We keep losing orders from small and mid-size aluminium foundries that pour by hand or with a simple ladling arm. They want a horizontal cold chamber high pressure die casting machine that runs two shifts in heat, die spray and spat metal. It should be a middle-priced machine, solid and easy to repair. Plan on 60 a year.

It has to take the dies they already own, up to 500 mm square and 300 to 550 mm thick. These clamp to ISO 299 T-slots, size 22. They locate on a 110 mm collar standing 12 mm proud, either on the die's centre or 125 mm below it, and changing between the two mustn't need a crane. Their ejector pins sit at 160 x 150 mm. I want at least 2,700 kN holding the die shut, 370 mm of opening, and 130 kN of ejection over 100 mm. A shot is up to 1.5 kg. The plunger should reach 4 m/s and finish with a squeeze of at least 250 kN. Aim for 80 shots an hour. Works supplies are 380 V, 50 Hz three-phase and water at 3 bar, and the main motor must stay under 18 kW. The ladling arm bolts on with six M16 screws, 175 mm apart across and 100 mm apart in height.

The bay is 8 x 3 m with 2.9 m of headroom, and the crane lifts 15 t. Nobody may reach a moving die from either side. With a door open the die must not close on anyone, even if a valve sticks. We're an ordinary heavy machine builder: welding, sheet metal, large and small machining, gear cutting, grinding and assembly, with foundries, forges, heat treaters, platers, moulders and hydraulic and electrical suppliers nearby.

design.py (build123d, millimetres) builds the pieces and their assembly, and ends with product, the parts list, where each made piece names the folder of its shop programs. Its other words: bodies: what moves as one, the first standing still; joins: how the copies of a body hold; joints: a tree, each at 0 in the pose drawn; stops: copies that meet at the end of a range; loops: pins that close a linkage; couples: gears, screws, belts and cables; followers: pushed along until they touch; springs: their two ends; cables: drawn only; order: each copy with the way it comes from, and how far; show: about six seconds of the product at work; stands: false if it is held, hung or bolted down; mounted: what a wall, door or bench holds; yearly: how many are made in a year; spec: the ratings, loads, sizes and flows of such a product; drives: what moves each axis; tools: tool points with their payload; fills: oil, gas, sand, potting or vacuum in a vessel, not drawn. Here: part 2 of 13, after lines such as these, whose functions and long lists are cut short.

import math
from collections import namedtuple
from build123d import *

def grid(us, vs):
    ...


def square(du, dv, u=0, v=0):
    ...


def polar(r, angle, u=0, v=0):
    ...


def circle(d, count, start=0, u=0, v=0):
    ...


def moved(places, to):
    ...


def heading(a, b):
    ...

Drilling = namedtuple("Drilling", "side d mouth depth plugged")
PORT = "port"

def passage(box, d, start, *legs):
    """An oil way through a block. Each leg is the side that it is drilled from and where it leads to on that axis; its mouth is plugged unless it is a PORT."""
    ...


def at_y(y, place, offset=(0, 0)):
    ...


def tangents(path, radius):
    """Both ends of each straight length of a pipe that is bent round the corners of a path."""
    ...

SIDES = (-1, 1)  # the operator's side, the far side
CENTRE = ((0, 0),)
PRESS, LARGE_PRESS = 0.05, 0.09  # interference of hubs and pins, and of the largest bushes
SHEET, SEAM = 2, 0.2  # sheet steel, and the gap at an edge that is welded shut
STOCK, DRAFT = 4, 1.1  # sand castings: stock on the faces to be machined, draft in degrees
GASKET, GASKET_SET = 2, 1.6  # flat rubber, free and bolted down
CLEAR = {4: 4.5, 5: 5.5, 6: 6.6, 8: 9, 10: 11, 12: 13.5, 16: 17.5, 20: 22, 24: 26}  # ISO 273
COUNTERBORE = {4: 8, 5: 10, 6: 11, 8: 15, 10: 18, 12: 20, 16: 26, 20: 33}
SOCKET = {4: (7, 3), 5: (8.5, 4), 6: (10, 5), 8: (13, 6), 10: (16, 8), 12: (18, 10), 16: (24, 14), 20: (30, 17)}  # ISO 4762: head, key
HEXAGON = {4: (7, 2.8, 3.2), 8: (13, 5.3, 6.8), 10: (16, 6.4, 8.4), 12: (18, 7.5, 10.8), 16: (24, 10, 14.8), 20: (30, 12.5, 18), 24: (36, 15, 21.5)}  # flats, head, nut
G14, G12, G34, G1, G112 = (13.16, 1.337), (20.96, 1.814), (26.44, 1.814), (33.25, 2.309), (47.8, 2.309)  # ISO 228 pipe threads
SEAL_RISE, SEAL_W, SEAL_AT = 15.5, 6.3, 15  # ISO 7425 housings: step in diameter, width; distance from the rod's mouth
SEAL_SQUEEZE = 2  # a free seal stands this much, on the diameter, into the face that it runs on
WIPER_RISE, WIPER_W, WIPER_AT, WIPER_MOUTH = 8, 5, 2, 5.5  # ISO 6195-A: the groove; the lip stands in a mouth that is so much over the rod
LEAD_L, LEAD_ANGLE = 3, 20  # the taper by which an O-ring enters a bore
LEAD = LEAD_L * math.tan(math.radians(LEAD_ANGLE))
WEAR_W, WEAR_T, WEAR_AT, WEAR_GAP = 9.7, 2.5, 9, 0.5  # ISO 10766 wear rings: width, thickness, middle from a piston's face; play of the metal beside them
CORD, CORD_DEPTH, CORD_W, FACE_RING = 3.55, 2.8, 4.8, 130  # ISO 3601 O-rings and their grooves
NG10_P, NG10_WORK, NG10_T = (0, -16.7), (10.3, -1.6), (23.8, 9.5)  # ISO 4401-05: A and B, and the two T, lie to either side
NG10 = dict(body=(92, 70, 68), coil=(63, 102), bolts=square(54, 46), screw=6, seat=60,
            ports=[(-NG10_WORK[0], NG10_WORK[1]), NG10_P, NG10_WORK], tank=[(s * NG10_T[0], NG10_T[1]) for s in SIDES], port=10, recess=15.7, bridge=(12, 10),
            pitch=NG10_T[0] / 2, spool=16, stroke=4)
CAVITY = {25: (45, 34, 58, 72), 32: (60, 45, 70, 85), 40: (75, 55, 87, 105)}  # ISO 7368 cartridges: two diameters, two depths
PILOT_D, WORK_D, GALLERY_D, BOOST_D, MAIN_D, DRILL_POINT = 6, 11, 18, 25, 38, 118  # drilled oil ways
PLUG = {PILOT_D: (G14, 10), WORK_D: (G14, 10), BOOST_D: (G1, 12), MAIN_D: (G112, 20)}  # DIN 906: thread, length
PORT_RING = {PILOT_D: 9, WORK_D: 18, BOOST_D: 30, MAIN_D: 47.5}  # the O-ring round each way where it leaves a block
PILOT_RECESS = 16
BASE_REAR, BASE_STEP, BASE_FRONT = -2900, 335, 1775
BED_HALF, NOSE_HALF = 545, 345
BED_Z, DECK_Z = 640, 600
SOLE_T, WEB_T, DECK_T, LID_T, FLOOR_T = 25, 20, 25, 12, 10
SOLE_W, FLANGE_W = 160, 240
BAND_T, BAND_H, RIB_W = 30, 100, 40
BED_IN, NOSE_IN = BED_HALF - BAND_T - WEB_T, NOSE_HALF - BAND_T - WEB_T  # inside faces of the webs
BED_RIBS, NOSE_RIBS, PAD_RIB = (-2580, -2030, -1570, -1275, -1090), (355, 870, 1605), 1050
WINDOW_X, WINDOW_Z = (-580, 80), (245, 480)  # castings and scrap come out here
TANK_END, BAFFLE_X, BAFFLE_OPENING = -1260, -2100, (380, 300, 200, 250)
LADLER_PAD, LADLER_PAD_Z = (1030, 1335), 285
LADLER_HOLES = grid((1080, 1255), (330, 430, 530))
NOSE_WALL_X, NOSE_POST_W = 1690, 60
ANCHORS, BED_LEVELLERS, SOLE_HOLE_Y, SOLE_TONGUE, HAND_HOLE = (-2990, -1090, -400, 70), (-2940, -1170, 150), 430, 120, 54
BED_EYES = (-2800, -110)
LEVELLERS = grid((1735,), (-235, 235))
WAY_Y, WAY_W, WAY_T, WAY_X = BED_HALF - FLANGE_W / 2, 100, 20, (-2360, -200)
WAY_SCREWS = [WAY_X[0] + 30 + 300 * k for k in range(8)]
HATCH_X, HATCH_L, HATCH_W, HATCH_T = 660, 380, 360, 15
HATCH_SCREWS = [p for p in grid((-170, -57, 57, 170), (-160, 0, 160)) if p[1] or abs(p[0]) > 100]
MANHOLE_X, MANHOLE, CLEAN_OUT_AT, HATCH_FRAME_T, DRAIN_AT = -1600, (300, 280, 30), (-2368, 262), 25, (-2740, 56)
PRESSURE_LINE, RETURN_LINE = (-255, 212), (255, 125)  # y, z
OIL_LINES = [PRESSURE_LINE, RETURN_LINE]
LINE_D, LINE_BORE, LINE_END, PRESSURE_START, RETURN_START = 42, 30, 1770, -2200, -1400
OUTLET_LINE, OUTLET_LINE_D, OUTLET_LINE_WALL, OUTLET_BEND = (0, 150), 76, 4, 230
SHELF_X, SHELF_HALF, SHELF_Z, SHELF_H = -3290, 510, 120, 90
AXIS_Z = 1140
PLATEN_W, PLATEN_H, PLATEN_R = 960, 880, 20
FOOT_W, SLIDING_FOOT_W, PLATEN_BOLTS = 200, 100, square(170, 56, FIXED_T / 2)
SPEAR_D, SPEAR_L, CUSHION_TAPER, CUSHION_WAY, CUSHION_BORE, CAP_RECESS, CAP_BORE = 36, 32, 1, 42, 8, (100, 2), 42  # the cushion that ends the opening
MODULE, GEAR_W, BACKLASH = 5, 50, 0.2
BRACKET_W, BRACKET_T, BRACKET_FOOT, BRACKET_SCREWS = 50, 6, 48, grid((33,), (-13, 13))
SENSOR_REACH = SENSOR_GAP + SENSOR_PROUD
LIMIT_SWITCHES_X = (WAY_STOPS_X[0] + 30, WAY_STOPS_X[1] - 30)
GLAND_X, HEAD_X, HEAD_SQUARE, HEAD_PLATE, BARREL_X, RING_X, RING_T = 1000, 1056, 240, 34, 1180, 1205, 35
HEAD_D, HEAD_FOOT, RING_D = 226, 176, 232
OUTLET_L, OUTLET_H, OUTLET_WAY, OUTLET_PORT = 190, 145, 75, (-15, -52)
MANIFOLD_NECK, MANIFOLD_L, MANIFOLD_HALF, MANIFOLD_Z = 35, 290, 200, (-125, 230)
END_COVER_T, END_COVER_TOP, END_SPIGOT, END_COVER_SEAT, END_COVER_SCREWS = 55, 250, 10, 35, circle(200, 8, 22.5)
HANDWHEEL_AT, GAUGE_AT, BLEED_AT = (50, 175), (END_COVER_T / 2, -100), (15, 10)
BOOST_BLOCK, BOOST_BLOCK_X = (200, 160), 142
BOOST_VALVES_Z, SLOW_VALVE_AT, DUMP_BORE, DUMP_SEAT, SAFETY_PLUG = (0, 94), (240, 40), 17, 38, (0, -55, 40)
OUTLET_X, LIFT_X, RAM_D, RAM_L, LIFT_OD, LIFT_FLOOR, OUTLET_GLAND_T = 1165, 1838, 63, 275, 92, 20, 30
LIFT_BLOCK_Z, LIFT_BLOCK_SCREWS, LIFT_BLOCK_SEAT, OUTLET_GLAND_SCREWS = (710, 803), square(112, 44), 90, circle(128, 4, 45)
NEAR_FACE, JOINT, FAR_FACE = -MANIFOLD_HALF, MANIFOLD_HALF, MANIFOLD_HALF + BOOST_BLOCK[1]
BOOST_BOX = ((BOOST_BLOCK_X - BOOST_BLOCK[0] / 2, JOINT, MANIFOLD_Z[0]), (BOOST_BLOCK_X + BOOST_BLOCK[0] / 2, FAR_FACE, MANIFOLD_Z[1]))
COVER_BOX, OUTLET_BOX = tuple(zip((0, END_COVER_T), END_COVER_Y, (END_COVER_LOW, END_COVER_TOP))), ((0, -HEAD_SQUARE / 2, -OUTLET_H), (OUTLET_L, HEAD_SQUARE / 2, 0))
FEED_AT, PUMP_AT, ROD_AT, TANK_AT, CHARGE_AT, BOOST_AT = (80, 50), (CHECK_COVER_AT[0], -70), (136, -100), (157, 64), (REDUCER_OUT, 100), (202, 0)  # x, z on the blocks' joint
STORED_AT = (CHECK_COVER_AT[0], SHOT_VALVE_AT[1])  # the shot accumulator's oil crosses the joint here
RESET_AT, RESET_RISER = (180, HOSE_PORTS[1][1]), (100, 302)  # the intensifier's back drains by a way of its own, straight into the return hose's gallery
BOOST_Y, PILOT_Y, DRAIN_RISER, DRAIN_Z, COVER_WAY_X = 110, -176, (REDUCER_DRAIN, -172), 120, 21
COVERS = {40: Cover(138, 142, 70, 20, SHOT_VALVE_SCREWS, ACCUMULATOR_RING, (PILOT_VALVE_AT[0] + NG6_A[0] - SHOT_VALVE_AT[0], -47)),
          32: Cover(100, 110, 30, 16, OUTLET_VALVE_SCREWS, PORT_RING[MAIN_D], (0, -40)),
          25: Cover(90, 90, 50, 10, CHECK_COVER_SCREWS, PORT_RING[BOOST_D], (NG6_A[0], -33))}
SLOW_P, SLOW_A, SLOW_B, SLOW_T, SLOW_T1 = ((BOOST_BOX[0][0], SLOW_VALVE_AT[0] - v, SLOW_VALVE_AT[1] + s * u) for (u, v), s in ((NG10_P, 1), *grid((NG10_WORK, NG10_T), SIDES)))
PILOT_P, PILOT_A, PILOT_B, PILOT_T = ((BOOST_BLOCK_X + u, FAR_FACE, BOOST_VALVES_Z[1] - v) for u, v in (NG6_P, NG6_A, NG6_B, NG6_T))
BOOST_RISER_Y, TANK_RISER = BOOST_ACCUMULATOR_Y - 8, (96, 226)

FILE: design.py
BOOST_WAYS = [
    # slow shot valve: B, vented at rest, feeds the piston's back; what leaks into A gathers on the rod side, and holds the plunger home
    *passage(BOOST_BOX, WORK_D, SLOW_P, ("-X", STORED_AT[0], PORT), ("-Z", STORED_AT[1]), ("-Y", JOINT, PORT)),
    *passage(BOOST_BOX, WORK_D, SLOW_B, ("-X", FEED_AT[0], PORT)),
    *passage(BOOST_BOX, WORK_D, at_y(SLOW_B[1], FEED_AT, (0, -1)), ("-Y", JOINT, PORT)),
    *passage(BOOST_BOX, WORK_D, SLOW_A, ("-X", ROD_AT[0], PORT), ("-Z", ROD_AT[1]), ("-Y", JOINT, PORT)),
    *passage(BOOST_BOX, WORK_D, SLOW_T1, ("-X", TANK_AT[0], PORT), ("-Y", JOINT, PORT)),
    *passage(BOOST_BOX, WORK_D, SLOW_T, ("-X", TANK_RISER[0], PORT)),
    *passage(BOOST_BOX, WORK_D, (*TANK_RISER, SLOW_T[2]), ("-Z", SLOW_T1[2])),
    # reducing valve, accumulator, intensifier valve, shot manifold
    *passage(BOOST_BOX, WORK_D, at_y(JOINT, CHARGE_AT), ("-Y", BOOST_RISER_Y, PORT), ("+X", BOOST_BLOCK_X)),
    *passage(BOOST_BOX, BOOST_D, (BOOST_BLOCK_X, FAR_FACE, BOOST_VALVES_Z[0]), ("+Y", BOOST_RISER_Y, PORT), ("+Z", MANIFOLD_Z[1], PORT)),
    *passage(BOOST_BOX, BOOST_D, at_y(JOINT, BOOST_AT), ("-Y", FAR_FACE - 44, PORT), ("+X", BOOST_BLOCK_X + 15)),
    # pilot valve: at rest it holds the intensifier valve shut, and lets the intensifier go back
    *passage(BOOST_BOX, PILOT_D, PILOT_P, ("+Y", BOOST_RISER_Y, PORT)),
    *passage(BOOST_BOX, PILOT_D, PILOT_A, ("+Y", 335, PORT), ("+Z", -COVERS[25].pilot[1]), ("+Y", FAR_FACE, PORT)),
    *passage(BOOST_BOX, PILOT_D, PILOT_B, ("+Y", 322, PORT), ("+Z", BOOST_VALVES_Z[0])),
    *passage(BOOST_BOX, PILOT_D, PILOT_T, ("+Y", RESET_RISER[1], PORT)),
    *passage(BOOST_BOX, WORK_D, at_y(RESET_RISER[1], PILOT_T[::2]), ("-X", RESET_RISER[0]), ("-Z", RESET_AT[1]), ("+X", RESET_AT[0]), ("-Y", JOINT, PORT)),
]
COVER_WAYS = [  # to the needle, and from there to the bleed valve; from the speed gate's stem, which lies in the shot accumulator's oil, to the gauge
    *passage(COVER_BOX, BOOST_D, (0, BOOST_Y, 0), ("-X", COVER_WAY_X, PORT), ("+Y", 15)),
    *passage(COVER_BOX, PILOT_D, (*BLEED_AT, 4), ("+Z", END_COVER_TOP, PORT)),
    *passage(COVER_BOX, PILOT_D, (GAUGE_AT[0], *HANDWHEEL_AT), ("+Y", GAUGE_AT[1]), ("+Z", END_COVER_TOP, PORT)),
]
HEAD_WAYS = [Drilling("+Z", PILOT_D, (95, 0, HEAD_D / 2), 70, True)]  # to bleed the rod side
OUTLET_PILOT_X = OUTLET_WAY - COVERS[32].pilot[1]
OUTLET_WAYS = [  # the hose's oil shuts the outlet valve and draws the plunger back; the oil of a shot opens it, and leaves by the outlet pipe
    *passage(OUTLET_BOX, WORK_D, (OUTLET_L, *OUTLET_PORT), ("+X", OUTLET_PILOT_X, PORT)),
    *passage(OUTLET_BOX, PILOT_D, (OUTLET_PILOT_X, *OUTLET_PORT), ("+X", OUTLET_WAY, PORT)),  # in a shot this orifice halves the pressure behind the poppet
    *passage(OUTLET_BOX, PILOT_D, (OUTLET_PILOT_X, *OUTLET_PORT), ("+Y", HEAD_SQUARE / 2, PORT)),
    *passage(OUTLET_BOX, BOOST_D, (OUTLET_WAY + 14, 68, OUTLET_PORT[1] - 15), ("-Z", -106), ("+Y", 0)),
]

# ---------------------------------------------------------------- guards
TRACK_Y, TRACK_Z, TRACK = 809, 1703, (46, 80, 4, 5)  # IPE 80: width, height, web, flange
RAIL_X, RAIL_W, RAIL_Z, RAIL_T = (-2600, 135), 100, 1690, 3
RAIL_TOP = TRACK_Z + TRACK[1] + RAIL_T
RAIL_SCREWS = grid((-2500, -1820, -700, 60), (-14, 14))
RAIL_END_HOLES = grid((RAIL_X[0] + 30,), (-35, -70))  # in its outer wall, from its top
TUBE, TUBE_WALL, POST_Y = 50, 3, 405
POST_X, REAR_POST_X = RAIL_X[1] - TUBE / 2, RAIL_X[0] + TUBE / 2
POST_FOOT_T, POST_SCREWS = 10, grid((-48, 48), (0,))
POST_FOOT, PLATEN_TOP = (124, 60, POST_FOOT_T, POST_SCREWS, CLEAR[10]), AXIS_Z + PLATEN_H / 2
FRONT_POST_L, RAIL_ARM_L = RAIL_Z - PLATEN_TOP - POST_FOOT_T, TRACK_Y + RAIL_W / 2 - POST_Y + TUBE / 2
DOOR_Y, DOOR_X, DOOR_W, DOOR_Z, DOOR_RETURN, DOOR_TRAVEL = 845, -476, 1172, (488, 1580), 20, 1050
SKIRT, SKIRT_Z = 108, (405, 425)
HANG_Z, HANGER_T, DOOR_HANGERS, GUARD_HANGERS = 1670, 8, (-397, 397), (-367, 367)
ROLLER, ROLLER_GROOVE, ROLLER_COLLAR, RUNNER = (12, 40, 12), 4, 2.5, 6  # stud, rim, width; the rollers ride on square bars
ROLLER_Z, KEEP_Z = TRACK_Z + TRACK[3] + RUNNER + ROLLER[1] / 2 - ROLLER_GROOVE, TRACK_Z - 4.5
RUNNER_Y = DOOR_Y - SHEET - HANGER_T - ROLLER_COLLAR - ROLLER[2] / 2 - TRACK_Y
GUARD_Y, GUARD_X, GUARD_W, GUARD_Z, GUARD_TRAVEL = 785, -1592, 1100, 520, (-330, 780)
SLOT, SLOT_PITCH, SLOT_ROWS, SLOT_COLUMNS = (64, 16), (96, 48.5), 11, 9
HANDLE_Z, HANDLE_SPAN, DOOR_HANDLE_X, GUARD_HANDLE_X = 1100, 175, 520, -502
HANDLE_SCREWS = grid((0,), (-HANDLE_SPAN / 2, HANDLE_SPAN / 2))
STOP_L, STOP_W, STOP_H = 30, 20, 25
STOP_REACH = ROLLER[1] / 2 + STOP_L / 2
DOOR_STOPS = (DOOR_X + DOOR_HANGERS[0] - DOOR_TRAVEL - STOP_REACH, DOOR_X + DOOR_HANGERS[1] + STOP_REACH)
GUARD_STOPS = (GUARD_X + GUARD_HANGERS[0] + GUARD_TRAVEL[0] - STOP_REACH, GUARD_X + GUARD_HANGERS[1] + GUARD_TRAVEL[1] + STOP_REACH)
TRACK_STOPS = [*grid(DOOR_STOPS, (13,)), *grid(GUARD_STOPS, (-13,))]  # x, and y outward from the web
RUNNER_BAR, DOOR_HEAD = (DOOR_STOPS[1] - DOOR_STOPS[0] - STOP_L, RUNNER, RUNNER), (DOOR_W, DOOR_RETURN, HANG_Z - DOOR_Z[1], SHEET)
DOOR_STIFFENER, STIFFENER_Z = (DOOR_W - 6 * SHEET, 15, 30, SHEET), (760, 1300)
DOOR_CAM_X, GUARD_CAM_X, CAM_Z, SWITCH_LEVER, SWITCH_ROLLER = -965, -1367, 1598, (52, -66), 18
DOOR_SWITCH_Z = CAM_Z + SWITCH_ROLLER / 2 - SWITCH_LEVER[1]
SWITCH_PLATE_T, SWITCH_SEAT, SWITCH_PIVOT, SWITCH_SWING = 6, 25, (0, -48), 10
RAIL_CABLE_X, RAIL_CABLE_Y, RAIL_CABLE_Z = 75, 12, 1767  # beside the switch, beside the web, height
SPARE_CABLE_X = -1820  # a spare way out for a cable, in each rail cover's outer wall
SWITCH_PLATE_SCREWS, SWITCH_SCREWS = grid((-22, 22), (92,)), square(30, 60)
DOOR_GUIDE_X, SPLASH_PLATE, SPLASH_Z = -1000, (370, 70), 1630
GUARD_SWING, GUARD_CAM, GUARD_NOTCH = 20, (30, 30), (6, 42, 17)  # a toggle guard's cam: width, height; its notch: half its floor, half its mouth, depth
NOTCH_SHIFT = SWITCH_LEVER[0] - polar(math.dist(SWITCH_PIVOT, SWITCH_LEVER), heading(SWITCH_PIVOT, SWITCH_LEVER) - GUARD_SWING)[0]
KEEL, KEEL_DIP = (40, 4), 15  # an angle inside each toggle guard's foot: leg, wall; how deep it hangs in its guide
GUARD_GUIDE, KEEL_SLOT = (140, 15, 25), (10, 18)  # the flat bar that it runs in: width, reach past the slot's middle, thickness; its slot: width, depth
GUARD_GUIDE_X, KEEL_SLOT_Y = GUARD_X + sum(GUARD_TRAVEL) / 2, GUARD_Y - SHEET - KEEL[0] + KEEL[1] / 2 - BED_HALF
END_PANEL_X, END_PANEL_Y, END_PANEL_FOOT = POST_X - 18, DOOR_Y - DOOR_RETURN - 3, 40  # fixed panels shut the die space between the doors and the fixed platen
END_PANEL_Z, END_PANEL_SCREWS = (500, SPLASH_Z - SPLASH_PLATE[1] / 2 - 2), grid((END_PANEL_X + 24,), (720, 1120, 1520))
INTERLOCK, INTERLOCK_AT, INTERLOCK_SCREWS, KEY_Z = (30, 250, 40), (798, 1155), grid((0,), range(-110, 111, 55)), 90  # size; y, z; its screws; height of its key
REAR_PANEL, REAR_PANEL_T, REAR_PANEL_Z = (448, 758, 200), 3, (690, 1560)  # inner and outer edge, length of the leg that lies along the toggle guard
REAR_PANEL_Y, REAR_PANEL_SCREWS, COUNTER_CABLE, HOSE_HOLE = 464, (-400, -140, 140, 400), (-565, 1060), (640, 1000)
EJECTOR_HOSES = moved(grid((16, -16), (0,)), HOSE_HOLE)

# ---------------------------------------------------------------- controls
DESK, DESK_AT = (285, 1090, 164), (177.5, -712, 1040)  # width, height, depth; middle of its face
DESK_SCREWS, DESK_GLANDS = grid((160, 260), (790, 1320)), ((215, -680), (295, -575))
DESK_BACK_Y = DESK_AT[1] + DESK[2]
DESK_SPACER = (CLEAR[12], 36, -DESK_BACK_Y - PLATEN_W / 2)
LID_SCREW, LID_GAP, LID_RIM, LID_PLAY = 8, 6, 22, 0.8  # the play, a side, leaves room for the powder coat and the bends
LID_SEAL = 12  # width of the foam strip that the rim of a box presses into
BUTTON_PLATE, BUTTON_PLATE_AT = (200, 690, 3), (213, 1050)
BUTTON_PLATE_SCREWS = square(170, 670)
BUTTONS = [(50 * (column - 1.5), 266 - 57 * row) for row in range(11) for column in range(4)]
BUTTON_KINDS = "LLLL" * 5 + "LLLM" + "MRWB" + "SSSL" + "ASSL" + "SSSL" + "MGRE"  # lamp, mushroom, red, white, black, selector, amber, green, stop
JUNCTION, JUNCTION_AT = (710, 385, 118), (-2345, 395)
JUNCTION_GLAND = (-60, 55)
JUNCTION_SCREWS = grid((-300, 300), (155,))
CABINET_AT, CABINET_TURN = (-3983, -960, 0), 84  # its left front corner
CABINET_W, CABINET_D, CABINET_H, PLINTH_H, CABINET_FRONT, ROOF_T = 1000, 300, 1580, 175, 21, 3
LEAF_DEPTH, LEFT_LEAF, RIGHT_LEAF, LEAF_Z = 20, (17, 423), (427, 983), (178, 1576)
HINGE_R, HINGE_HALF, HINGE_Z, DOOR_SWING = 7, 40, (270, 865, 1460), 163
ISOLATOR_AT, LATCHES, LOCKS = (270, 895), grid((374, 484), (865,)), grid((378, 478), (455, 1293))
SHELL_LIP, SILL, POST, POST_HOLES, LOCK_CORE, ISOLATOR_DEPTH = 58, 32, (62, 22), grid((-10, 10), (14,)), 12, 72
DOOR_SEAL, SEAL_INSET, SEAL_HINGE_INSET = (20, 25.5), 5, 20  # foam, free: the shut door squeezes it by a quarter; it keeps clear of the hinges' welds
POST_H, MEETING_X, SUPPLY_AT = CABINET_H - ROOF_T - PLINTH_H - 2 * SILL, (LEFT_LEAF[1] + RIGHT_LEAF[0]) / 2, (300, 75)
WINDOW_DOOR, WINDOW_AT, PANE, PANE_R = (362, 415, 15), (728, 1237), (260, 335), 50
WINDOW_KNOB, KNOB_THREAD = (158, 0), (10, 1)
CABINET_ANCHORS = grid((30, CABINET_W - 30), (70, 240))
SCREEN_AT, KEYPAD_AT, CABINET_BUTTONS = (728, 1305), (728, 1140), grid((637, 732, 827), (950,))
DOOR_DEVICES = [ISOLATOR_AT, *LATCHES, *LOCKS, *CABINET_BUTTONS]
SCREEN_CUT, KEYPAD_CUT = (197, 141), (197, 111)
UNIT_STUDS = square(SCREEN_CUT[0] + 15, 90)
TOWER_FOOT_H, TOWER_LAMP_H, TOWER_SCREWS = 150, 55, circle(54, 3)
VENT_Y, VENT_Z, VENT_CUT = 155, (275, 1467), 92
SERVICE_BOX, SERVICE_Z = (86, 35, 6), 1130  # the controller's service port: side, depth, flap
TOWER_AT, EYES, CONDUIT_AT = (565, 150), ((35, 250), (965, 71)), (110, 75)
GEAR_PLATE_Y, GEAR_PLATE_T, GEAR_PLATE_AT = 278, 3, (500, 880)
GEAR_PLATE_SCREWS, PLATE_BOSS = square(820, 1220, *GEAR_PLATE_AT), (50, 50, CABINET_D - SHEET - GEAR_PLATE_Y, CENTRE, 8)
DIN_L, DIN_SCREWS, DIN_RAILS, DUCTS = 760, (135, 865), (1340, 1040, 740, 440), (1490, 1190, 890, 590)
RAIL_GEAR = {  # size, terminals in a row and width of any lever; rail, first place, count, pitch
    "Main breaker": ((76, 130, 78, 3, 24), 0, ISOLATOR_AT[0], 1, 0), "Control breaker": ((36, 85, 76, 2, 30), 0, 400, 3, 37), "Power supply": ((86, 125, 132, 6), 0, 720, 1, 0),
    "Contactor": ((45, 85, 100, 4), 1, 200, 3, 50), "Overload relay": ((45, 80, 95, 4, 10), 1, 360, 1, 0), "Safety relay": ((22.5, 100, 120, 4), 1, 640, 3, 30),
    "Controller": ((110, 100, 82, 16), 2, 220, 1, 0), "Input output module": ((70, 100, 82, 16), 2, 312, 4, 71), "Valve relay": ((16, 78, 70, 3), 2, 620, 12, 17),
    "Power terminals": ((102, 50, 55, 10), 3, 220, 1, 0), "Control terminals": ((250, 48, 50, 48), 3, 430, 2, 265)}
RISER_X, RISER_Z, FLOOR_HOLE = 90, 1040, (150, 200)
GEAR_SCREWS = [*grid(DIN_SCREWS, DIN_RAILS + DUCTS), *[(RISER_X, RISER_Z + x - GEAR_PLATE_AT[0]) for x in DIN_SCREWS]]
STRIP, STRIP_PITCH, STRIP_SEAT, STRIP_SCREWS = (220, 22, 16), 8, 6, grid((-102, 102), (0,))  # terminal strips in the boxes
DESK_STRIPS, JUNCTION_STRIPS = [(BUTTON_PLATE_AT[0] + u, BUTTON_PLATE_AT[1]) for u, _ in BUTTONS[:4]], grid((0,), (-60, 20))
JUNCTION_OUTLETS, DESK_INLET, SHOT_CABLE_HOLES = grid((100, 150), (55,)), (-570, 620), ((-150, 540), (1500, 90), (90, 850))
JUNCTION_BUNDLES, SHOT_BOX_BUNDLE, BUNDLE_HOLES = grid((-60, 20), (55,)), (-30, 65), [(0, 0), *circle(18, 8)]  # glands with a hole for each cable of 5
JUNCTION_SMALL_GLANDS, DESK_SMALL_GLANDS = ((60, 28), (60, 80)), grid((-660,), (950, 1300))  # earth, sensor box; the doors' interlocks
CABLE_DUCT, DUCT_X, BED_DUCTS = (40, 30, SHEET), (-2120, 10), ((-565, 620), (-285, 615))  # steel ducts past the die: to the operator's box, to the shot box
JUNCTION_SIDE_GLANDS = ((125, 28), (125, 80))  # motor, rear platen

# ---------------------------------------------------------------- oil and water
MOTOR_X, MOTOR_Y, MOTOR_Z = -3085, 80, 320  # the shoulder of its shaft
MOTOR_H, MOTOR_D, MOTOR_L, MOTOR_SHAFT = 160, 314, 560, (42, 110)  # IEC 160L B35
MOTOR_SPAN, MOTOR_MIDDLE = 254, 235
MOTOR_FEET, MOTOR_FLANGE, MOTOR_SPIGOT, MOTOR_BOLTS = square(MOTOR_SPAN, MOTOR_SPAN, 0, -MOTOR_MIDDLE), 350, 250, circle(300, 4, 45)
MOTOR_COWL, MOTOR_KEY, PUMP_KEY = 125, (12, 24, 100), (6.35, 14, 24)
BELL_L, SAE_B_PILOT, SAE_B_BOLTS, PUMP_SHAFT, PUMP_PORTS, PUMP_BODY = 180, 101.6, grid((0,), (-73, 73)), (22.22, 41), 100, 118
HUB_L, SPIDER_T, LARGE_HOSE, SMALL_HOSE = (56, 30), 26, 34, 30
LIFT_VALVE_AT, LIFT_VALVE_W, LIFT_VALVE_SCREWS, LIFT_VALVE_PORT, TUBE_FITTING_L = (150, 290), 48, square(32, 100), (20, 18), 26
LIFT_VALVE_L, LIFT_VALVE_SEAT, LIFT_VALVE_AXIS, LIFT_VALVE_HUB, LIFT_CHECK, LIFT_PILOT_Z = 120, 58, 62, 95, (44, 66), 36  # the pilot check valve under the ram: width, length
PUMP_L, SUCTION_AT, SUCTION_HOSE, FLANGE_TAIL = 230, (-2660, 565, 110), 50, 95
SUCTION_COCK, SUCTION_STEM = (70, 90, 150), (45, 45)  # ball valve: diameter, length, length with its hose end; its stem: height, place
SUCTION_D, SUCTION_BORE, SUCTION_L = 48, 38, 120
SAE_FLANGE, SAE_FLANGE_BOLTS, SAE_RING = (72, 94, 25), square(35.7, 69.9), PORT_RING[MAIN_D]  # ISO 6162-1 DN38
VALVE_BLOCK, VALVE_BLOCK_AT, VALVE_BLOCK_SCREWS = (230, 400, 180), (-2755, -100), square(190, 360)
VALVE_BLOCK_OPENING, VALVE_BLOCK_SEAT = (160, 370, 10), 76
VALVE_STATIONS, RELIEF_Y = ((-130, -1, G34), (-40, 1, G12), (50, 1, G12)), 140  # clamp, ejector, die height: y, the side of their ports, thread
WORK_Z, PRESSURE_Z, RETURN_Z = (158, 114), 75, 45
HEIGHT_PORT = (NG10_WORK[0], VALVE_STATIONS[2][0] + NG10_WORK[1], VALVE_BLOCK[2])
HEIGHT_WAYS = [Drilling("+Z", d, HEIGHT_PORT, depth, False) for d, depth in ((WORK_D, 8), (1.6, 18))]  # its orifice lets 15 L/min to the height motor
VALVE_BOX = tuple((s * VALVE_BLOCK[0] / 2, s * VALVE_BLOCK[1] / 2, z) for s, z in zip(SIDES, (0, VALVE_BLOCK[2])))
RETURN_WAYS = [way for y, *_ in VALVE_STATIONS[1:] for way in passage(VALVE_BOX, WORK_D, (-NG10_T[0], y + NG10_T[1], RETURN_Z), ("-X", NG10_T[0]))]  # across to the return gallery
NG10_SCREWS = [p for y in (*[station[0] for station in VALVE_STATIONS], RELIEF_Y) for p in moved(NG10["bolts"], (0, y))]
FILTER_PORT, COOLER_PORTS, COOLER_PORT_Y, THIN_HOSE, THIN_ELBOW_RISE = (80, 58), grid((-280, 280), (85,)), 90, 22, 55
FILTER_AT, FILTER_SCREWS, BREATHER_AT = (-2470, 120), grid((-87.5, 87.5), (0,)), (-2480, -230)
OIL_SWITCH_AT, OIL_SWITCH_H, OIL_GAUGE_AT = (-2830, 230), 74, (-75, RELIEF_Y + NG10_P[1])
COOLER_AT, COOLER_SPAN, LEVEL_GAUGE_AT = ((BED_RIBS[1] + BED_RIBS[2]) / 2, 275), BED_RIBS[2] - BED_RIBS[1], (-2740, 410)
COOLER_SCREWS = square(COOLER_SPAN, 160)
RIB_HOLES = (COOLER_AT[1] - 80, COOLER_AT[1] + 80)
LEVEL_GAUGE_SCREWS = grid((0,), (-63.5, 63.5))
WATER_X, WATER_Y, WATER_Z, WATER_D, WATER_END = 230, -635, (78, 445), 48, -420
WATER_VALVES, WATER_CLAMP_X, ELBOW_REACH = (190, 256, 322), 130, 32
WATER_INLET_L, WATER_BRANCH_Y, TIP_BRANCH_Y, PIPE_THREAD_L, COOLER_END, COOLER_WATER = 1230, 565, -100, 20, 375, grid((-35, 35), (85,))
AIR_COCK_AT, AIR_NECK, TIP_WATER_AT, TIP_TAP_PORT = (BED_RIBS[-1], RIB_HOLES[1]), 55, (1548, -275), 73
WATER_RISER = (WATER_Z[1] - WATER_Z[0] - 2 * ELBOW_REACH, [z - WATER_Z[0] - ELBOW_REACH for z in WATER_VALVES])
WATER_HEADER_L, WATER_BORE = WATER_X - ELBOW_REACH - WATER_END, 38
WATER_SOCKET, WATER_SEAT = (G12[0], 30, 16), 31  # as on the oil lines
INLET_BRANCHES = [y - WATER_Y - ELBOW_REACH for y in (WATER_BRANCH_Y, TIP_BRANCH_Y)]
TIP_LINE, TIP_LINE_BEND, TIP_LINE_KNEE, TIP_LINE_TAP = (27, 4), 80, 430, 16  # the plunger's water pipe: diameter, wall; height of its second bend
TIP_LINE_PATH = [(WATER_X + WATER_SEAT - WATER_SOCKET[2], TIP_BRANCH_Y, WATER_Z[0]), (TIP_WATER_AT[0], TIP_BRANCH_Y, WATER_Z[0]), (*TIP_WATER_AT, TIP_LINE_KNEE), (*TIP_WATER_AT, DECK_Z)]
TIP_LINE_TANGENTS = tangents(TIP_LINE_PATH, TIP_LINE_BEND)

# ---------------------------------------------------------------- plates and gaskets of the base
LINE_HOLES, LINE_ROOM = {LINE_D: OIL_LINES, OUTLET_LINE_D: [OUTLET_LINE]}, 2  # the room is left where a line isn't welded in
REAR_WALL = (BED_HALF, SOLE_T, DECK_Z, WEB_T, {})  # half width, foot, top, thickness, pipes and their places, opening
STEP_HOLES = {**{d + LINE_ROOM: places for d, places in LINE_HOLES.items()}, TIP_LINE[0] + 2 * LINE_ROOM: [(TIP_BRANCH_Y, WATER_Z[0])]}
STEP_WALL = (BED_HALF, SOLE_T, DECK_Z, WEB_T, STEP_HOLES, (60, 40, *SHOT_CABLE_HOLES[0]))
TANK_WALL = (BED_IN, SOLE_T, DECK_Z - LID_T, WEB_T, LINE_HOLES)
TANK_BAFFLE = (BED_IN, SOLE_T + FLOOR_T, DECK_Z - LID_T, FLOOR_T, {LINE_D + LINE_ROOM: [PRESSURE_LINE]}, BAFFLE_OPENING)
TANK_FLOOR, NOSE_WEB = (TANK_END - BASE_REAR - WEB_T, 2 * BED_IN, FLOOR_T), (BASE_FRONT - WEB_T - BASE_STEP, DECK_Z - DECK_T - SOLE_T, WEB_T)
MOTOR_RAIL = (60, 320, MOTOR_Z - MOTOR_H - SHELF_Z, grid((0,), (-MOTOR_SPAN / 2, MOTOR_SPAN / 2)), 12)
HATCH_GASKET, VALVE_BLOCK_GASKET = ((HATCH_L, HATCH_W), MANHOLE, 10, HATCH_SCREWS), (VALVE_BLOCK[:2], VALVE_BLOCK_OPENING, 12, VALVE_BLOCK_SCREWS)


# ================================================================ features
ADD, CUT = Mode.ADD, Mode.SUBTRACT
WAYS = {"+X": ((0, 1, 0), (1, 0, 0)), "-X": ((0, -1, 0), (-1, 0, 0)), "+Y": ((-1, 0, 0), (0, 1, 0)),
        "-Y": ((1, 0, 0), (0, -1, 0)), "+Z": ((1, 0, 0), (0, 0, 1)), "-Z": ((1, 0, 0), (0, 0, -1))}


def at(x=0, y=0, z=0, way="+Z", spin=0):
    """A place whose z points that way; on the level ways its y points up."""
    return Plane((x, y, z), *WAYS[way]).location * Rot(0, 0, spin)


def across(axis, a, b):
    """The sketch plane of a feature that runs from a to b along an axis. Its u and v are the other two axes, in the order x, y, z."""
    return {"X": Plane.YZ.offset(min(a, b)), "Y": Plane.XZ.offset(-max(a, b)), "Z": Plane.XY.offset(min(a, b))}[axis]


def block(x0, x1, y0, y1, z0, z1, mode=ADD):
    with Locations(((x0 + x1) / 2, (y0 + y1) / 2, (z0 + z1) / 2)):
        Box(abs(x1 - x0), abs(y1 - y0), abs(z1 - z0), mode=mode)


def boss(axis, d, a, b, places=CENTRE, mode=ADD):
    with Locations(*[across(axis, a, b).location * Pos(u, v) for u, v in places]):
        Cylinder(d / 2, abs(b - a), align=(Align.CENTER, Align.CENTER, Align.MIN), mode=mode)


def holes(axis, d, a, b, places=CENTRE):
    boss(axis, d, a, b, places, CUT)


def sunk_holes(axis, screw, face, seat, end, places):
    """Counterbored holes for cap screws whose heads bear at seat."""
    holes(axis, COUNTERBORE[screw], face, seat, places)
    holes(axis, CLEAR[screw], seat, end, places)


def pad(axis, w, h, r, a, b, places=CENTRE, mode=ADD):
    """A rectangle with round corners, or a slot where r is half its width."""
    with BuildSketch(across(axis, a, b)) as section:
        with Locations(*places):
            if 2 * r >= min(w, h):
                SlotOverall(max(w, h), min(w, h), rotation=0 if w > h else 90)
            elif r:
                RectangleRounded(w, h, r)
            else:
                Rectangle(w, h)
    extrude(section.sketch, abs(b - a), mode=mode)


def outline(plane, corners):
    """A sketch of corners (u, v) or (u, v, radius)."""
    with BuildSketch(plane) as section:
        Polygon(*[c[:2] for c in corners], align=None)
        for u, v, r in (c for c in corners if len(c) > 2):
            fillet(section.vertices().sort_by_distance((u, v, 0))[0], r)
    return section.sketch


def prism(axis, corners, a, b, mode=ADD):
    plane = across(axis, a, b)
    extrude(outline(plane, corners), abs(b - a), dir=plane.z_dir, mode=mode)


def drafted(axis, shape, parting, *ends):
    """Part of a sand casting: an outline of corners, or a circle (diameter, place), that narrows from the parting to each end."""
    plane = across(axis, parting, parting)
    for end in ends:
        way = Vector(*[math.copysign(a == axis, end - parting) for a in "XYZ"])
        with BuildPart(mode=Mode.PRIVATE) as half:
            if isinstance(shape, list):
                prism(axis, shape, parting, end)
            else:
                boss(axis, shape[0], parting, end, [shape[1]])
            draft([face for face in half.faces() if abs(face.normal_at().dot(way)) < 0.5], Plane(plane.origin, z_dir=way), DRAFT)
        add(half.part)


def cored_pocket(face, way, w, h, r, depth, taper, places=CENTRE):
    """A cast hollow with a round floor, that way from a face across x."""
    with BuildPart(mode=Mode.PRIVATE) as sand:
        with BuildSketch():
            RectangleRounded(w, h, r)
        extrude(amount=depth, taper=taper)
        fillet(sand.edges().group_by(Axis.Z)[-1], 20)
    with Locations(*[at(face, y, z, way) for y, z in places]):
        add(sand.part, mode=CUT)


def blend(casting, radius):
    """Rounds the inside corners of a casting, or of a piece that is hardened."""
    solid, normals = casting.solids()[0], {}
    for face in solid.faces():
        for edge in face.edges():
            normals.setdefault(edge, []).append(face.normal_at(edge @ 0.5))
    fillet([edge for edge, n in normals.items() if n[0].dot(n[-1]) < 0.95 and solid.is_inside(edge @ 0.5 + 0.2 * (n[0] - n[1]))], radius)


def hexagon(flats, a, b, mode=ADD):
    prism("Z", circle(flats / math.cos(math.pi / 6), 6), a, b, mode)


def turned(corners, mode=ADD):
    """A profile of corners (r, z) or (r, z, radius), revolved about z."""
    revolve(outline(Plane.XZ, corners), Axis.Z, mode=mode)


def shaft(start, *steps, bore=0, edge=1, lead=0):
    """Steps (diameter, up to z) from start, with both ends chamfered; lead is the chamfer of the bore."""
    corners, z, r = [], start, bore / 2
    for d, end in steps:
        corners += [(d / 2, z), (d / 2, end)]
        z = end
    (r0, _), (r1, _) = corners[0], corners[-1]
    inside = [(r + lead, z), (r, z - lead), (r, start + lead), (r + lead, start)] if lead else [(r, z), (r, start)]
    turned([(r0 - edge, start), (r0, start + edge), *corners[1:-1], (r1, z - edge), (r1 - edge, z), *inside])


def port_depth(thread):
    return round(thread[0] / 2 + 3 * thread[1] + 4)


def oil_port(axis, thread, face, d, end, *places):
    """A fitting's thread in a face, and a drilling of d from there to end."""
    holes(axis, thread[0], face, face + math.copysign(port_depth(thread), end - face), places)
    holes(axis, d, face, end, places)


def drill_point(d):
    """Insert drills, over 25, leave a flat floor."""
    return d / 2 / math.tan(math.radians(DRILL_POINT / 2)) * (d <= 25)


def oil_ways(drillings):
    for side, d, mouth, depth, plugged in drillings:
        (thread, pitch), length = PLUG[d] if plugged else ((d, 0), 0)
        seat = [(thread / 2, -length - 3 * pitch), (d / 2, -length - 3 * pitch)] if plugged else []
        with BuildPart(mode=Mode.PRIVATE) as drill:
            turned([(0, 0), (thread / 2, 0), *seat, (d / 2, -depth), (0, -depth - drill_point(d))])
        with Locations(at(*mouth, side, 45)):
            add(drill.part, mode=CUT)


def lead_in(axis, d, mouth, way, place=(0, 0)):
    """The taper at the mouth of a bore that runs that way."""
    radii = (d / 2 + LEAD, d / 2)[::-way if axis == "Y" else way]
    with Locations(across(axis, mouth, mouth + way * LEAD_L).location * Pos(*place)):
        Cone(*radii, LEAD_L, align=(Align.CENTER, Align.CENTER, Align.MIN), mode=CUT)


def cavity(size, face, way, place):
    """For a cartridge valve, that way from a face across y."""
    wide, narrow, step, floor = CAVITY[size]
    holes("Y", wide, face, face + way * step, [place])
    holes("Y", narrow, face, face + way * floor, [place])
    lead_in("Y", wide, face, way, place)
    lead_in("Y", narrow, face + way * step, way, place)


def wiper_housing(axis, d, mouth, way):
    holes(axis, d + WIPER_MOUTH, mouth, mouth + way * WIPER_AT)
    holes(axis, d + WIPER_RISE, mouth + way * WIPER_AT, mouth + way * (WIPER_AT + WIPER_W))


def rod_grooves(axis, d, mouth, way, wiper=True, rings=()):
    """Housings of the wiper, the seal and any wear rings in a rod's bore, which runs that way from its mouth."""
    holes(axis, d + SEAL_RISE, mouth + way * SEAL_AT, mouth + way * (SEAL_AT + SEAL_W))
    if wiper:
        wiper_housing(axis, d, mouth, way)
    for ring in rings:
        holes(axis, d + 2 * WEAR_T, mouth + way * ring, mouth + way * (ring + WEAR_W))

def groove(axis, inner, outer, a, b, places=CENTRE):
    with BuildSketch(across(axis, a, b)) as ring:
        with Locations(*places):
            Circle(outer / 2)
            Circle(inner / 2, mode=CUT)
    extrude(ring.sketch, abs(b - a), mode=CUT)


def relief(d, pitch, shoulder, way):
    """DIN 76 undercut of a thread that lies that way from its shoulder."""
    groove("Z", d - 1.5 * pitch, d + 1, shoulder, shoulder + way * 2 * pitch)


def flats(d, width, a, b):
    """For a spanner, on a diameter about z."""
    for s in SIDES:
        block(-d, d, s * width / 2, s * d, a, b, CUT)


def piston_body(bore, a, b):
    """With the housings of a seal between two wear rings."""
    shaft(a, (bore - WEAR_GAP, b))
    groove("Z", bore - SEAL_RISE, bore, (a + b - SEAL_W) / 2, (a + b + SEAL_W) / 2)
    for middle in (a + WEAR_AT, b - WEAR_AT):
        groove("Z", bore - 2 * WEAR_T, bore, middle - WEAR_W / 2, middle + WEAR_W / 2)


def cushion_cone(bore, root, length, gap=WEAR_GAP, taper=CUSHION_TAPER):
    """It points to -z, and throttles the oil more and more as it enters that bore."""
    r = (bore - gap) / 2
    turned([(0, root), (r, root), (r - taper, root - length), (0, root - length)])


def threaded_end(thread, reach, shoulder, way):
    a, b = sorted((shoulder - 5 * way, shoulder + reach * way))
    shaft(a, (thread[0], b), edge=2)
    relief(*thread, shoulder, way)


def spigot_groove(axis, d, middle):
    groove(axis, d - 2 * CORD_DEPTH, d, middle - CORD_W / 2, middle + CORD_W / 2)


def face_groove(face, way, ring=FACE_RING, axis="Z", places=CENTRE):
    """The ring lies on the outer wall, where the pressure puts it."""
    groove(axis, ring + 2 * (CORD - CORD_W), ring + 2 * CORD, face, face + way * CORD_DEPTH, places)


def pilot_recess(place):
    """In the face z = 0, for the O-ring round a pilot way."""
    holes("Z", PILOT_RECESS, 0, CORD_DEPTH, [place])


def folded(axis, line, t, a, b, r=0):
    """Sheet that lies to the left of a line of corners (u, v), bent at an inside radius of r or one thickness."""
    r, ways = r or t, [heading(p, q) for p, q in zip(line, line[1:])]
    near, far = [line[0]], [polar(t, ways[0] + 90, *line[0])]
    for corner, before, after in zip(line[1:], ways, ways[1:]):
        turn = (after - before + 180) % 360 - 180
        near.append((*corner, r + t if turn > 0 else r))
        far.append((*polar(t / math.cos(math.radians(turn / 2)), before + turn / 2 + 90, *corner), r if turn > 0 else r + t))
    prism(axis, [*near, line[-1], polar(t, ways[-1] + 90, *line[-1]), *far[::-1]], a, b)


def pan(w, h, depth, t=SHEET):
    """Sheet with its face on z = 0 and four edges folded up, with reliefs and a narrow gap at the corners."""
    for axis, half, run, flange in (("Y", w / 2, h / 2 - 2 * t, h / 2), ("X", h / 2, w / 2 - 2 * t, w / 2 - t - 0.3)):
        folded(axis, [(-half, depth), (-half, 0), (half, 0), (half, depth)], t, -run, run)
        for s in SIDES:
            prism(axis, [(s * half, 3 * t), (s * (half - t), 3 * t), (s * (half - t), depth), (s * half, depth)], -flange, flange)


def both(half):
    """The whole of an outline that is symmetric about u = 0, from its right half."""
    return [*half, *[(-c[0], *c[1:]) for c in half[::-1]]]


def gear(teeth, a, b):
    """Spur teeth of 20 degrees about z, one of them on +x."""
    pitch, pressure = MODULE * teeth / 2, math.radians(20)
    base, root, tip = pitch * math.cos(pressure), pitch - 1.25 * MODULE, pitch + MODULE
    swept = (pitch - root) / math.tan(pressure)
    foot = math.hypot(root, swept) if teeth < 30 else max(base, root)

    def half_width(r):
        roll = math.acos(base / r)
        return math.degrees((math.pi * MODULE / 2 - BACKLASH) / (2 * pitch) + math.tan(pressure) - pressure - math.tan(roll) + roll)

    def hob_corner(t, s):
        """The curve that the hob's corner leaves at the root of a small wheel."""
        gap = (math.pi * MODULE / 4 - BACKLASH / 2 - (pitch - root) * math.tan(pressure) - t) / pitch + math.atan(t / root)
        return polar(math.hypot(root, t), s * (step / 2 - math.degrees(gap)))

    radii, step = (foot, (2 * foot + tip) / 3, tip), 360 / teeth
    rise, fall = ([polar(r, s * half_width(r)) for r in radii] for s in SIDES)
    land = heading((0, 0), hob_corner(0, 1)) if teeth < 30 else half_width(foot)
    tooth = [Edge.make_three_point_arc(*rise), Edge.make_three_point_arc(rise[-1], (tip, 0), fall[-1]), Edge.make_three_point_arc(*fall[::-1]),
             Edge.make_three_point_arc(polar(root, land), polar(root, step / 2), polar(root, step - land))]
    if teeth < 30:
        tooth += [Edge.make_spline([*[hob_corner(k * swept / 4, s) for k in range(4)], flank[0]]) for s, flank in zip(SIDES, (rise, fall))]
    elif foot > root:
        tooth += [Edge.make_line(polar(root, s * half_width(foot)), polar(foot, s * half_width(foot))) for s in SIDES]
    rim = Wire.combine([edge.rotate(Axis.Z, k * step) for k in range(teeth) for edge in tooth], tol=1e-5)[0]
    extrude(Pos(0, 0, a) * Face(rim), b - a, dir=(0, 0, 1))


# ================================================================ plain stock and standard parts
def make_plate(length, width, t, bores=(), d=0):
    with BuildPart() as plate:
        pad("Z", length, width, 0, 0, t)
        if bores:
            holes("Z", d, 0, t, bores)
    return plate.part


def make_bush(bore, d, length, edge=1):
    with BuildPart() as bush:
        shaft(0, (d, length), bore=bore, edge=min(edge, length / 8))
    return bush.part


def pressed(d):
    """The diameter of a bush for a hole of d."""
    return d + min(LARGE_PRESS, round(PRESS + d / 2500, 2))


def loose_bore(bore, d):
    """A thin bush closes by its interference as it is pressed into a hole of d: it is bored so much larger."""
    return round(bore + pressed(d) - d, 2)


def make_bearing(bore, d, length, oiled=False, fed=False, wiped=False):
    """A bush as it is before it is pressed into a hole of d; it may have an oil groove, a hole that feeds it, or the housing of a wiper."""
    with BuildPart() as bush:
        shaft(0, (pressed(d), length), bore=loose_bore(bore, d), lead=0.5)
        if oiled:
            holes("Z", bore + 3, length / 2 - 3, length / 2 + 3)
        if fed:
            holes("Y", 5, 0, d, [(0, length / 2)])
        if wiped:
            wiper_housing("Z", bore, 0, 1)
    return bush.part


def make_wiper(d):
    """Its lip reaches from its groove toward the housing's mouth, z = 0, and presses on the rod."""
    r, rim, back = d / 2, (d + WIPER_RISE) / 2, WIPER_AT + WIPER_W
    with BuildPart() as wiper:  # ISO 6195-A
        turned([(r - SEAL_SQUEEZE / 4, 0), (r + 0.5, 0), (r + 2.2, WIPER_AT), (rim, WIPER_AT), (rim, back), (r + 0.5, back), (r + 0.5, WIPER_AT + 1)])
    return wiper.part


def make_gasket(size, opening, screw, screws):
    with BuildPart() as gasket:
        pad("Z", *size, 8, -GASKET / 2, GASKET / 2)
        pad("Z", *opening, -GASKET, GASKET, mode=CUT)
        holes("Z", CLEAR[screw], -GASKET, GASKET, screws)
    return gasket.part


def make_square_tube(length, w=TUBE, h=TUBE, wall=TUBE_WALL, bolts=(), cable_holes=()):
    with BuildPart() as tube:
        pad("Z", w, h, 1.5 * wall, 0, length)
        pad("Z", w - 2 * wall, h - 2 * wall, wall / 2, 0, length, mode=CUT)
        if bolts:
            sunk_holes("Y", 12, h / 2, 0, -h / 2, grid((0,), bolts))
        if cable_holes:
            holes("X", 12, 0, w / 2, cable_holes)
    return tube.part


def make_cap_screw(d, length):
    head, key = SOCKET[d]
    with BuildPart() as screw:
        shaft(-length, (d, 0), (head, d), edge=0.6)
        hexagon(key, 0.45 * d, d, CUT)
    return screw.part


def make_hex_screw(d, length):
    flats, head, _ = HEXAGON[d]
    with BuildPart() as screw:
        shaft(-length, (d, 1), edge=0.6)
        hexagon(flats, 0, head)
    return screw.part


def make_set_screw(d, length):
    with BuildPart() as screw:
        shaft(-length, (d, 0), edge=0.6)
        hexagon(d / 2, -d / 2, 0, CUT)
    return screw.part


def make_nut(d):
    flats, _, height = HEXAGON[d]
    with BuildPart() as nut:
        hexagon(flats, 0, height)
        holes("Z", d, 0, height)
    return nut.part


def make_o_ring(bore):
    with BuildPart() as ring:
        Torus((bore + CORD) / 2, CORD / 2)
    return ring.part


def make_hose_end(port, hose_d):
    """Adapter, swivel nut and swaged ferrule; the port's face is z = 0."""
    d = port[0]
    with BuildPart() as end:
        shaft(-d / 2, (d, 0), (0.85 * d, 1.8 * d), (hose_d + 5, 3.8 * d), edge=0.5)
        hexagon(1.25 * d, 0, 0.4 * d)
        hexagon(1.25 * d, 0.7 * d, 1.4 * d)
        holes("Z", 0.6 * d, -d / 2, 3.8 * d)
    return end.part


def make_hose_elbow(port, hose_d, rise):
    """Its hose leaves along +x."""
    d = port[0]
    with BuildPart() as end:
        shaft(-d / 2, (d, rise), edge=0.5)
        hexagon(1.25 * d, 0, 0.4 * d)
        pad("Z", 1.2 * d, 1.2 * d, 4, rise - 0.6 * d, rise + 0.6 * d)
        boss("X", 0.85 * d, 0, 1.8 * d, [(0, rise)])
        boss("X", hose_d + 5, 1.8 * d, 3.8 * d, [(0, rise)])
        holes("Z", 0.6 * d, -d / 2, rise + 0.35 * d)
        holes("X", 0.55 * d, 0, 3.8 * d, [(0, rise)])
    return end.part


def make_tube_fitting():
    with BuildPart() as fitting:  # ISO 8434-1, for tube 10
        shaft(-7, (G14[0], 0), (16, TUBE_FITTING_L), edge=0.5)
        hexagon(19, 0, 7)
        hexagon(19, 12, TUBE_FITTING_L - 1)
        holes("Z", 7, -7, TUBE_FITTING_L)
    return fitting.part


def make_gland(d, wall, bore=0, places=CENTRE):
    """Cable gland; the wall's outer face is z = 0. For several cables its insert has a hole each."""
    with BuildPart() as gland:
        shaft(-wall - 6, (d, 0), (1.1 * d, 1.1 * d), edge=0.5)
        hexagon(1.25 * d, 0, 0.3 * d)
        holes("Z", bore or 0.7 * d, -wall - 6, 1.1 * d, places)
    return gland.part


# ================================================================ base
def make_bed_sole():
    """Its tongue stands out behind the tank, for an anchor and a levelling screw."""
    half, y, end = SOLE_W / 2, BED_HALF - SOLE_W / 2 - SOLE_HOLE_Y, BASE_REAR - SOLE_TONGUE
    with BuildPart() as sole:
        prism("Z", [(BASE_STEP, -half), (BASE_STEP, half), (end, half, 10), (end, 2 * y - half, 10), (BASE_REAR, 2 * y - half, 10), (BASE_REAR, -half)], 0, SOLE_T)
        holes("Z", CLEAR[24], 0, SOLE_T, grid(ANCHORS, (y,)))
        holes("Z", 24, 0, SOLE_T, grid(BED_LEVELLERS, (y,)))
    return sole.part


def make_bed_web(side):
    with BuildPart() as web:
        block(BASE_REAR + WEB_T, BASE_STEP - WEB_T, -WEB_T / 2, WEB_T / 2, SOLE_T, DECK_Z)
        pad("Y", WINDOW_X[1] - WINDOW_X[0], WINDOW_Z[1] - WINDOW_Z[0], 15, -WEB_T, WEB_T, [(sum(WINDOW_X) / 2, sum(WINDOW_Z) / 2)], CUT)
        holes("Y", WATER_D, -WEB_T, WEB_T, [(WATER_X, WATER_Z[0])])
        if side > 0:
            holes("Y", 12, -WEB_T, WEB_T, moved(LEVEL_GAUGE_SCREWS, LEVEL_GAUGE_AT))
            holes("Y", G1[0], -WEB_T, WEB_T, [DRAIN_AT])
            holes("Y", SUCTION_D, -WEB_T, WEB_T, [SUCTION_AT[::2]])
            pad("Y", *MANHOLE, -WEB_T, WEB_T, [CLEAN_OUT_AT], CUT)
    return web.part


def make_bed_flange():
    t = BED_Z - DECK_Z
    with BuildPart() as flange:
        block(BASE_REAR, BASE_STEP, -FLANGE_W / 2, FLANGE_W / 2, 0, t)
        holes("Z", 10, 0, t, grid(WAY_SCREWS, (0,)))
        holes("Z", CLEAR[24], 0, t, PLATEN_BOLTS)
        holes("Z", 12, 0, t, [(REAR_POST_X, 0)])
        holes("Z", 30, 0, t, grid(BED_EYES, (0,)))  # for lifting eyes
        holes("Z", 8, t - 22, t, [(x + v, PLATEN_W / 2 + SENSOR_REACH + u - WAY_Y) for x in LIMIT_SWITCHES_X for u, v in BRACKET_SCREWS])  # used on the far side
    return flange.part


def make_bed_band():
    with BuildPart() as band:
        block(BASE_REAR + WEB_T, BASE_STEP - WEB_T, -BAND_T / 2, BAND_T / 2, -BAND_H, 0)
        holes("Y", 8, -BAND_T, BAND_T, moved(JUNCTION_SCREWS, (JUNCTION_AT[0], JUNCTION_AT[1] - DECK_Z)))
    return band.part


def make_rib(top, tapped=()):
    with BuildPart() as rib:
        pad("Z", RIB_W, BAND_T, 0, SOLE_T, top)
        if tapped:
            holes("Y", 10, -BAND_T, BAND_T, grid((0,), tapped))
    return rib.part


def make_cross_wall(half, foot, top, t, pipes, opening=None):
    """A plate across the base, with holes for the oil lines."""
    with BuildPart() as wall:
        block(0, t, -half, half, foot, top)
        for d, places in pipes.items():
            holes("X", d, 0, t, places)
        if opening:
            pad("X", *opening[:2], 20, 0, t, [opening[2:]], CUT)
    return wall.part


def make_nose_wall():
    plain = make_cross_wall(NOSE_IN, SOLE_T, DECK_Z - DECK_T, WEB_T, {LINE_D: OIL_LINES})
    with BuildPart() as wall:
        add(plain)
        holes("X", 6, 0, WEB_T, moved(LIFT_VALVE_SCREWS, LIFT_VALVE_AT))
    return wall.part


def make_tank_lid():
    with BuildPart() as lid:
        block(BASE_REAR + WEB_T, TANK_END + WEB_T, -BED_IN, BED_IN, -LID_T, 0)
        pad("Z", *MANHOLE, -LID_T, 0, [(MANHOLE_X, 0)], CUT)
        holes("Z", 10, -LID_T, 0, moved(HATCH_SCREWS, (MANHOLE_X, 0)) + moved(FILTER_SCREWS, FILTER_AT))
        holes("Z", 12, -LID_T, 0, moved(VALVE_BLOCK_SCREWS, VALVE_BLOCK_AT))
        holes("Z", 130, -LID_T, 0, [FILTER_AT])
        pad("Z", *VALVE_BLOCK_OPENING, -LID_T, 0, [VALVE_BLOCK_AT], CUT)
        holes("Z", G1[0], -LID_T, 0, [BREATHER_AT, OIL_SWITCH_AT])
    return lid.part


def make_pit_floor():
    with BuildPart() as floor:
        block(TANK_END + WEB_T, BASE_STEP - WEB_T, -BED_IN, BED_IN, -FLOOR_T, 0)
        holes("Z", HAND_HOLE, -FLOOR_T, 0, grid(ANCHORS[1:] + BED_LEVELLERS[1:], (-SOLE_HOLE_Y, SOLE_HOLE_Y)))  # for a socket wrench
    return floor.part


def make_nose_sole():
    with BuildPart() as sole:
        block(BASE_STEP, BASE_FRONT, -NOSE_HALF, NOSE_HALF, 0, SOLE_T)
        holes("Z", 24, 0, SOLE_T, LEVELLERS)
    return sole.part


def make_nose_band():
    """The band under the deck, with the pad for a ladling arm."""
    top, low, end = DECK_Z - DECK_T, DECK_Z - DECK_T - BAND_H, BASE_FRONT - WEB_T
    with BuildPart() as band:
        prism("Y", [(BASE_STEP, top), (BASE_STEP, low), (LADLER_PAD[0], low), (LADLER_PAD[0], LADLER_PAD_Z), (LADLER_PAD[1], LADLER_PAD_Z),
                    (LADLER_PAD[1], low), (end, low), (end, top)], -BAND_T / 2, BAND_T / 2)
        holes("Y", 16, -BAND_T, BAND_T, LADLER_HOLES)
    return band.part


def make_nose_end():
    top, inner = DECK_Z - DECK_T, NOSE_HALF - NOSE_POST_W
    with BuildPart() as end:
        prism("X", both([(inner, top - BAND_H, 10), (inner, SOLE_T), (NOSE_HALF, SOLE_T), (NOSE_HALF, top)]), -WEB_T, 0)
    return end.part


def make_deck():
    with BuildPart() as deck:
        block(BASE_STEP, BASE_FRONT, -NOSE_HALF, NOSE_HALF, -DECK_T, 0)
        pad("Z", *MANHOLE, -DECK_T, 0, [(HATCH_X, 0)], CUT)
        holes("Z", 10, -DECK_T, 0, moved(HATCH_SCREWS, (HATCH_X, 0)))
        holes("Z", OUTLET_LINE_D, -DECK_T, 0, [(OUTLET_X, 0)])
        holes("Z", 12, -DECK_T, 0, moved(OUTLET_GLAND_SCREWS, (OUTLET_X, 0)))
        holes("Z", TIP_LINE[0], -DECK_T, 0, [TIP_WATER_AT])
        holes("Z", 40, -DECK_T, 0, [SHOT_CABLE_HOLES[1]])
    return deck.part


def make_hatch():
    with BuildPart() as hatch:
        pad("Z", HATCH_L, HATCH_W, 8, 0, HATCH_T)
        holes("Z", CLEAR[10], 0, HATCH_T, HATCH_SCREWS)
    return hatch.part
